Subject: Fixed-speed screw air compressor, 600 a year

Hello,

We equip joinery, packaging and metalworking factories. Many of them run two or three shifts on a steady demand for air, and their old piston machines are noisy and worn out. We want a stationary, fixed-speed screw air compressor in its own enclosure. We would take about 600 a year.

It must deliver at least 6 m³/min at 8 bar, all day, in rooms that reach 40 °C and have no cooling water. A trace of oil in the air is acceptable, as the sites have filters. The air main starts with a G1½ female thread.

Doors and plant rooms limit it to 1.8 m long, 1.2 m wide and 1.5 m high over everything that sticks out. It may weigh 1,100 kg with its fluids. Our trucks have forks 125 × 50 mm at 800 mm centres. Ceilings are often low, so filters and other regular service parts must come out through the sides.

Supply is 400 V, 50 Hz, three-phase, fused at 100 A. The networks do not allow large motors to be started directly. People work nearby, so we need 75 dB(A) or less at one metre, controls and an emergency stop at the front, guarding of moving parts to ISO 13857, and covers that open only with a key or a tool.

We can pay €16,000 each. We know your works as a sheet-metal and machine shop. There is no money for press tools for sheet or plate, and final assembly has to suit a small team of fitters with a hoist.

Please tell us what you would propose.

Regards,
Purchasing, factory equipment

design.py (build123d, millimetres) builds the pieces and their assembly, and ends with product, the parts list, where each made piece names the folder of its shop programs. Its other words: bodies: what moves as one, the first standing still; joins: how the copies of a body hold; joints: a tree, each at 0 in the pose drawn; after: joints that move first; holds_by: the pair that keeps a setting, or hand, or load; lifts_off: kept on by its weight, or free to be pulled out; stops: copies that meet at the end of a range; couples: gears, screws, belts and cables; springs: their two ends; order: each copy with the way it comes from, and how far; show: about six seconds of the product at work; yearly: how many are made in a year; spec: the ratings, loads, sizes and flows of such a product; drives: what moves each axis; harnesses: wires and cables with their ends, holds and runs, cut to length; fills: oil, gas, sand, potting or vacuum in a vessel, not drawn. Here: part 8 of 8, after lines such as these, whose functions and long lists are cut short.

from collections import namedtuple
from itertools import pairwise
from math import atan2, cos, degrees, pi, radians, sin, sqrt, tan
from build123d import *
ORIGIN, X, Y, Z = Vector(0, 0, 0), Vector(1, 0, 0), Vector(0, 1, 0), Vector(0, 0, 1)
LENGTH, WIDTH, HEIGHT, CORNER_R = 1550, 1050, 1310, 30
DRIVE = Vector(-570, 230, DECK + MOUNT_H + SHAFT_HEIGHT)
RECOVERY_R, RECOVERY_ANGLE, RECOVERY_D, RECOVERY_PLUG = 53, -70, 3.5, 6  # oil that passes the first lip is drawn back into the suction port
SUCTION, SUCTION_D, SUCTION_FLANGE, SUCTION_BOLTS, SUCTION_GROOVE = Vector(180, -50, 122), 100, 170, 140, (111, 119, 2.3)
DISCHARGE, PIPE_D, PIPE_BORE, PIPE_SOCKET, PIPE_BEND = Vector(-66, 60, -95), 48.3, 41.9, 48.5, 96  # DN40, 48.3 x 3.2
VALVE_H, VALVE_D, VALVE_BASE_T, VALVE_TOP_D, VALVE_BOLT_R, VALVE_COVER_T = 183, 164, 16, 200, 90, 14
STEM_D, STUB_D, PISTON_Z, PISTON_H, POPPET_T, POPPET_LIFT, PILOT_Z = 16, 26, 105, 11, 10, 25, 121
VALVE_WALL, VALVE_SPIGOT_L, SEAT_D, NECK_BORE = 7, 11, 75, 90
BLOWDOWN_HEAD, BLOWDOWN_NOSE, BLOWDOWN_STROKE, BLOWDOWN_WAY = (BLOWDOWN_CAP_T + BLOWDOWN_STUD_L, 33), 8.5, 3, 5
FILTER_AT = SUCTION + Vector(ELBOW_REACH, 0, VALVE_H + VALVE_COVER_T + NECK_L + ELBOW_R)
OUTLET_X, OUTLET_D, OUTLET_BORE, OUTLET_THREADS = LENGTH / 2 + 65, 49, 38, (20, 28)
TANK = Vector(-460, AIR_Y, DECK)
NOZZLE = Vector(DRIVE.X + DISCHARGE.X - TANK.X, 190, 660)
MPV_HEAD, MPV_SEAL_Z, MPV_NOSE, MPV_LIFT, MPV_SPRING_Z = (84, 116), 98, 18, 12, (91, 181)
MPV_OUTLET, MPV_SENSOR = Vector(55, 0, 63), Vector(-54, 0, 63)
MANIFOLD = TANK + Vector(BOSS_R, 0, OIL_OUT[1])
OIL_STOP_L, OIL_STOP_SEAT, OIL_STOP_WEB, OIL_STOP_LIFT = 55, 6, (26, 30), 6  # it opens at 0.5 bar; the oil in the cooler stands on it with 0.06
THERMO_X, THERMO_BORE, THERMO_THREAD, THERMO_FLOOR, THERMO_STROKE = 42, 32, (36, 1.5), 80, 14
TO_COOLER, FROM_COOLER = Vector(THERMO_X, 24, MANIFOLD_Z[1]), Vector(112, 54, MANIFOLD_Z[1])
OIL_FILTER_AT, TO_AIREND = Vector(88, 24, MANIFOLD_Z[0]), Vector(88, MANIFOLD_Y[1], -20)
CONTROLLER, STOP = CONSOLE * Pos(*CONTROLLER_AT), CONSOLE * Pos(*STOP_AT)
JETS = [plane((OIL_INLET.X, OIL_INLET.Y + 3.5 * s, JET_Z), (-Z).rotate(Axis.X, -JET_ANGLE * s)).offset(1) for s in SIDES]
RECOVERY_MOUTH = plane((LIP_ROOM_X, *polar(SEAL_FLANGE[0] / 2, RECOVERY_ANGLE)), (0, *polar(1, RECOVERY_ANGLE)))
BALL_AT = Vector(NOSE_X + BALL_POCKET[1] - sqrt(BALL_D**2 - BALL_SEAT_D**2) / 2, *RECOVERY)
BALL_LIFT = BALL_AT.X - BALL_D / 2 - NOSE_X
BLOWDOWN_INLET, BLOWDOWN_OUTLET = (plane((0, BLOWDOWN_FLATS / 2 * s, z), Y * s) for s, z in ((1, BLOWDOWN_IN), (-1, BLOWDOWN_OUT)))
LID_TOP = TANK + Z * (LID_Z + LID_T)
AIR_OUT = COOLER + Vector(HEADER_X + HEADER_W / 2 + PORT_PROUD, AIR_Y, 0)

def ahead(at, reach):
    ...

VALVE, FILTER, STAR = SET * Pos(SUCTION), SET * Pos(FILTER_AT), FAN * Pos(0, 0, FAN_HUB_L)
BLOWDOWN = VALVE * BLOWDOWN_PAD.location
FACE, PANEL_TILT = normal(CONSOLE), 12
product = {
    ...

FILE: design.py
    "spec": {
        "size": [LENGTH + 82, WIDTH + 34, HEIGHT + 9],  # over the outlet, the latches and the roof bolts
        "grams": 870000,
        "volts": 400, "watts": 46100,  # the two motors' rated output; they draw about 49 kW
        "mates": [["Outlet pipe-1", "G1 1/2"], ["Oil boss-1", "G1 port"], ["Console-1", "22 hole", STOP.position, FACE], ["Motor hub-1", "keyed hub 55"], ["Fan hub-1", "keyed hub 24"]],
        "flows": [
            {"of": "air", "bar": 0.05, "in": DRIVE + FILTER_AT - X * 15, "out": DRIVE + SUCTION - Z * 4, "open": {"inlet valve": POPPET_LIFT}, "shut": {"inlet valve": 0}, "bore": 20},
            {"of": "air", "bar": 8, "in": DRIVE + SUCTION - Z * 4, "out": VALVE.position + Vector(SEAT_D / 3, 0, VALVE_H + VALVE_COVER_T),
             "open": {"inlet valve": POPPET_LIFT}, "shut": {"inlet valve": POPPET_LIFT, "inlet check valve": POPPET_LIFT}},
            {"of": "air", "bar": 8, "in": DRIVE + DISCHARGE - Y * 10, "out": TANK + NOZZLE - Y * 130, "bore": 40},
            {"of": "air", "bar": 8, "in": LID_TOP - Z * 15, "out": Vector(OUTLET_X - 5, AIR_OUT.Y, AIR_OUT.Z),
             "open": {"minimum pressure valve": MPV_LIFT}, "shut": {"minimum pressure valve": 0}},
            {"of": "air", "bar": 8, "in": LID_TOP + MPV_OUTLET, "out": LID_TOP - Z * 15,
             "open": {"minimum pressure valve": MPV_LIFT}, "shut": {"minimum pressure valve": MPV_LIFT, "check valve": MPV_LIFT}},
            {"of": "air", "bar": 8, "in": ahead(BLOWDOWN * BLOWDOWN_INLET.location, -2), "out": ahead(BLOWDOWN * BLOWDOWN_OUTLET.location, -2),
             "open": {"blowdown valve": 0}, "shut": {"blowdown valve": BLOWDOWN_STROKE}},
            {"of": "oil", "bar": 8, "in": MANIFOLD - X * 5, "out": MANIFOLD + FROM_COOLER - Z * 80, "open": {"thermostat": THERMO_STROKE}},
            {"of": "oil", "bar": 8, "in": MANIFOLD + OIL_FILTER_AT - Z * 10, "out": DRIVE + JETS[1].offset(-12).origin,
             "open": {"oil stop valve": OIL_STOP_LIFT}, "shut": {"oil stop valve": 0}, "bore": 5},
            {"of": "oil", "bar": 1, "in": DRIVE + RECOVERY_MOUTH.offset(-25).origin, "out": DRIVE + BALL_AT - X * 20 - RECOVERY_MOUTH.z_dir * (RECOVERY_D / 2),
             "open": {"recovery valve": BALL_LIFT}, "shut": {"recovery valve": 0}},
        ],
        "loads": [{"in": "Tank shell-1", "bar": 11}, {"in": "Air outlet header-1", "bar": 11}, {"joint": "male rotor", "newton_metres": 145}],
    },
}
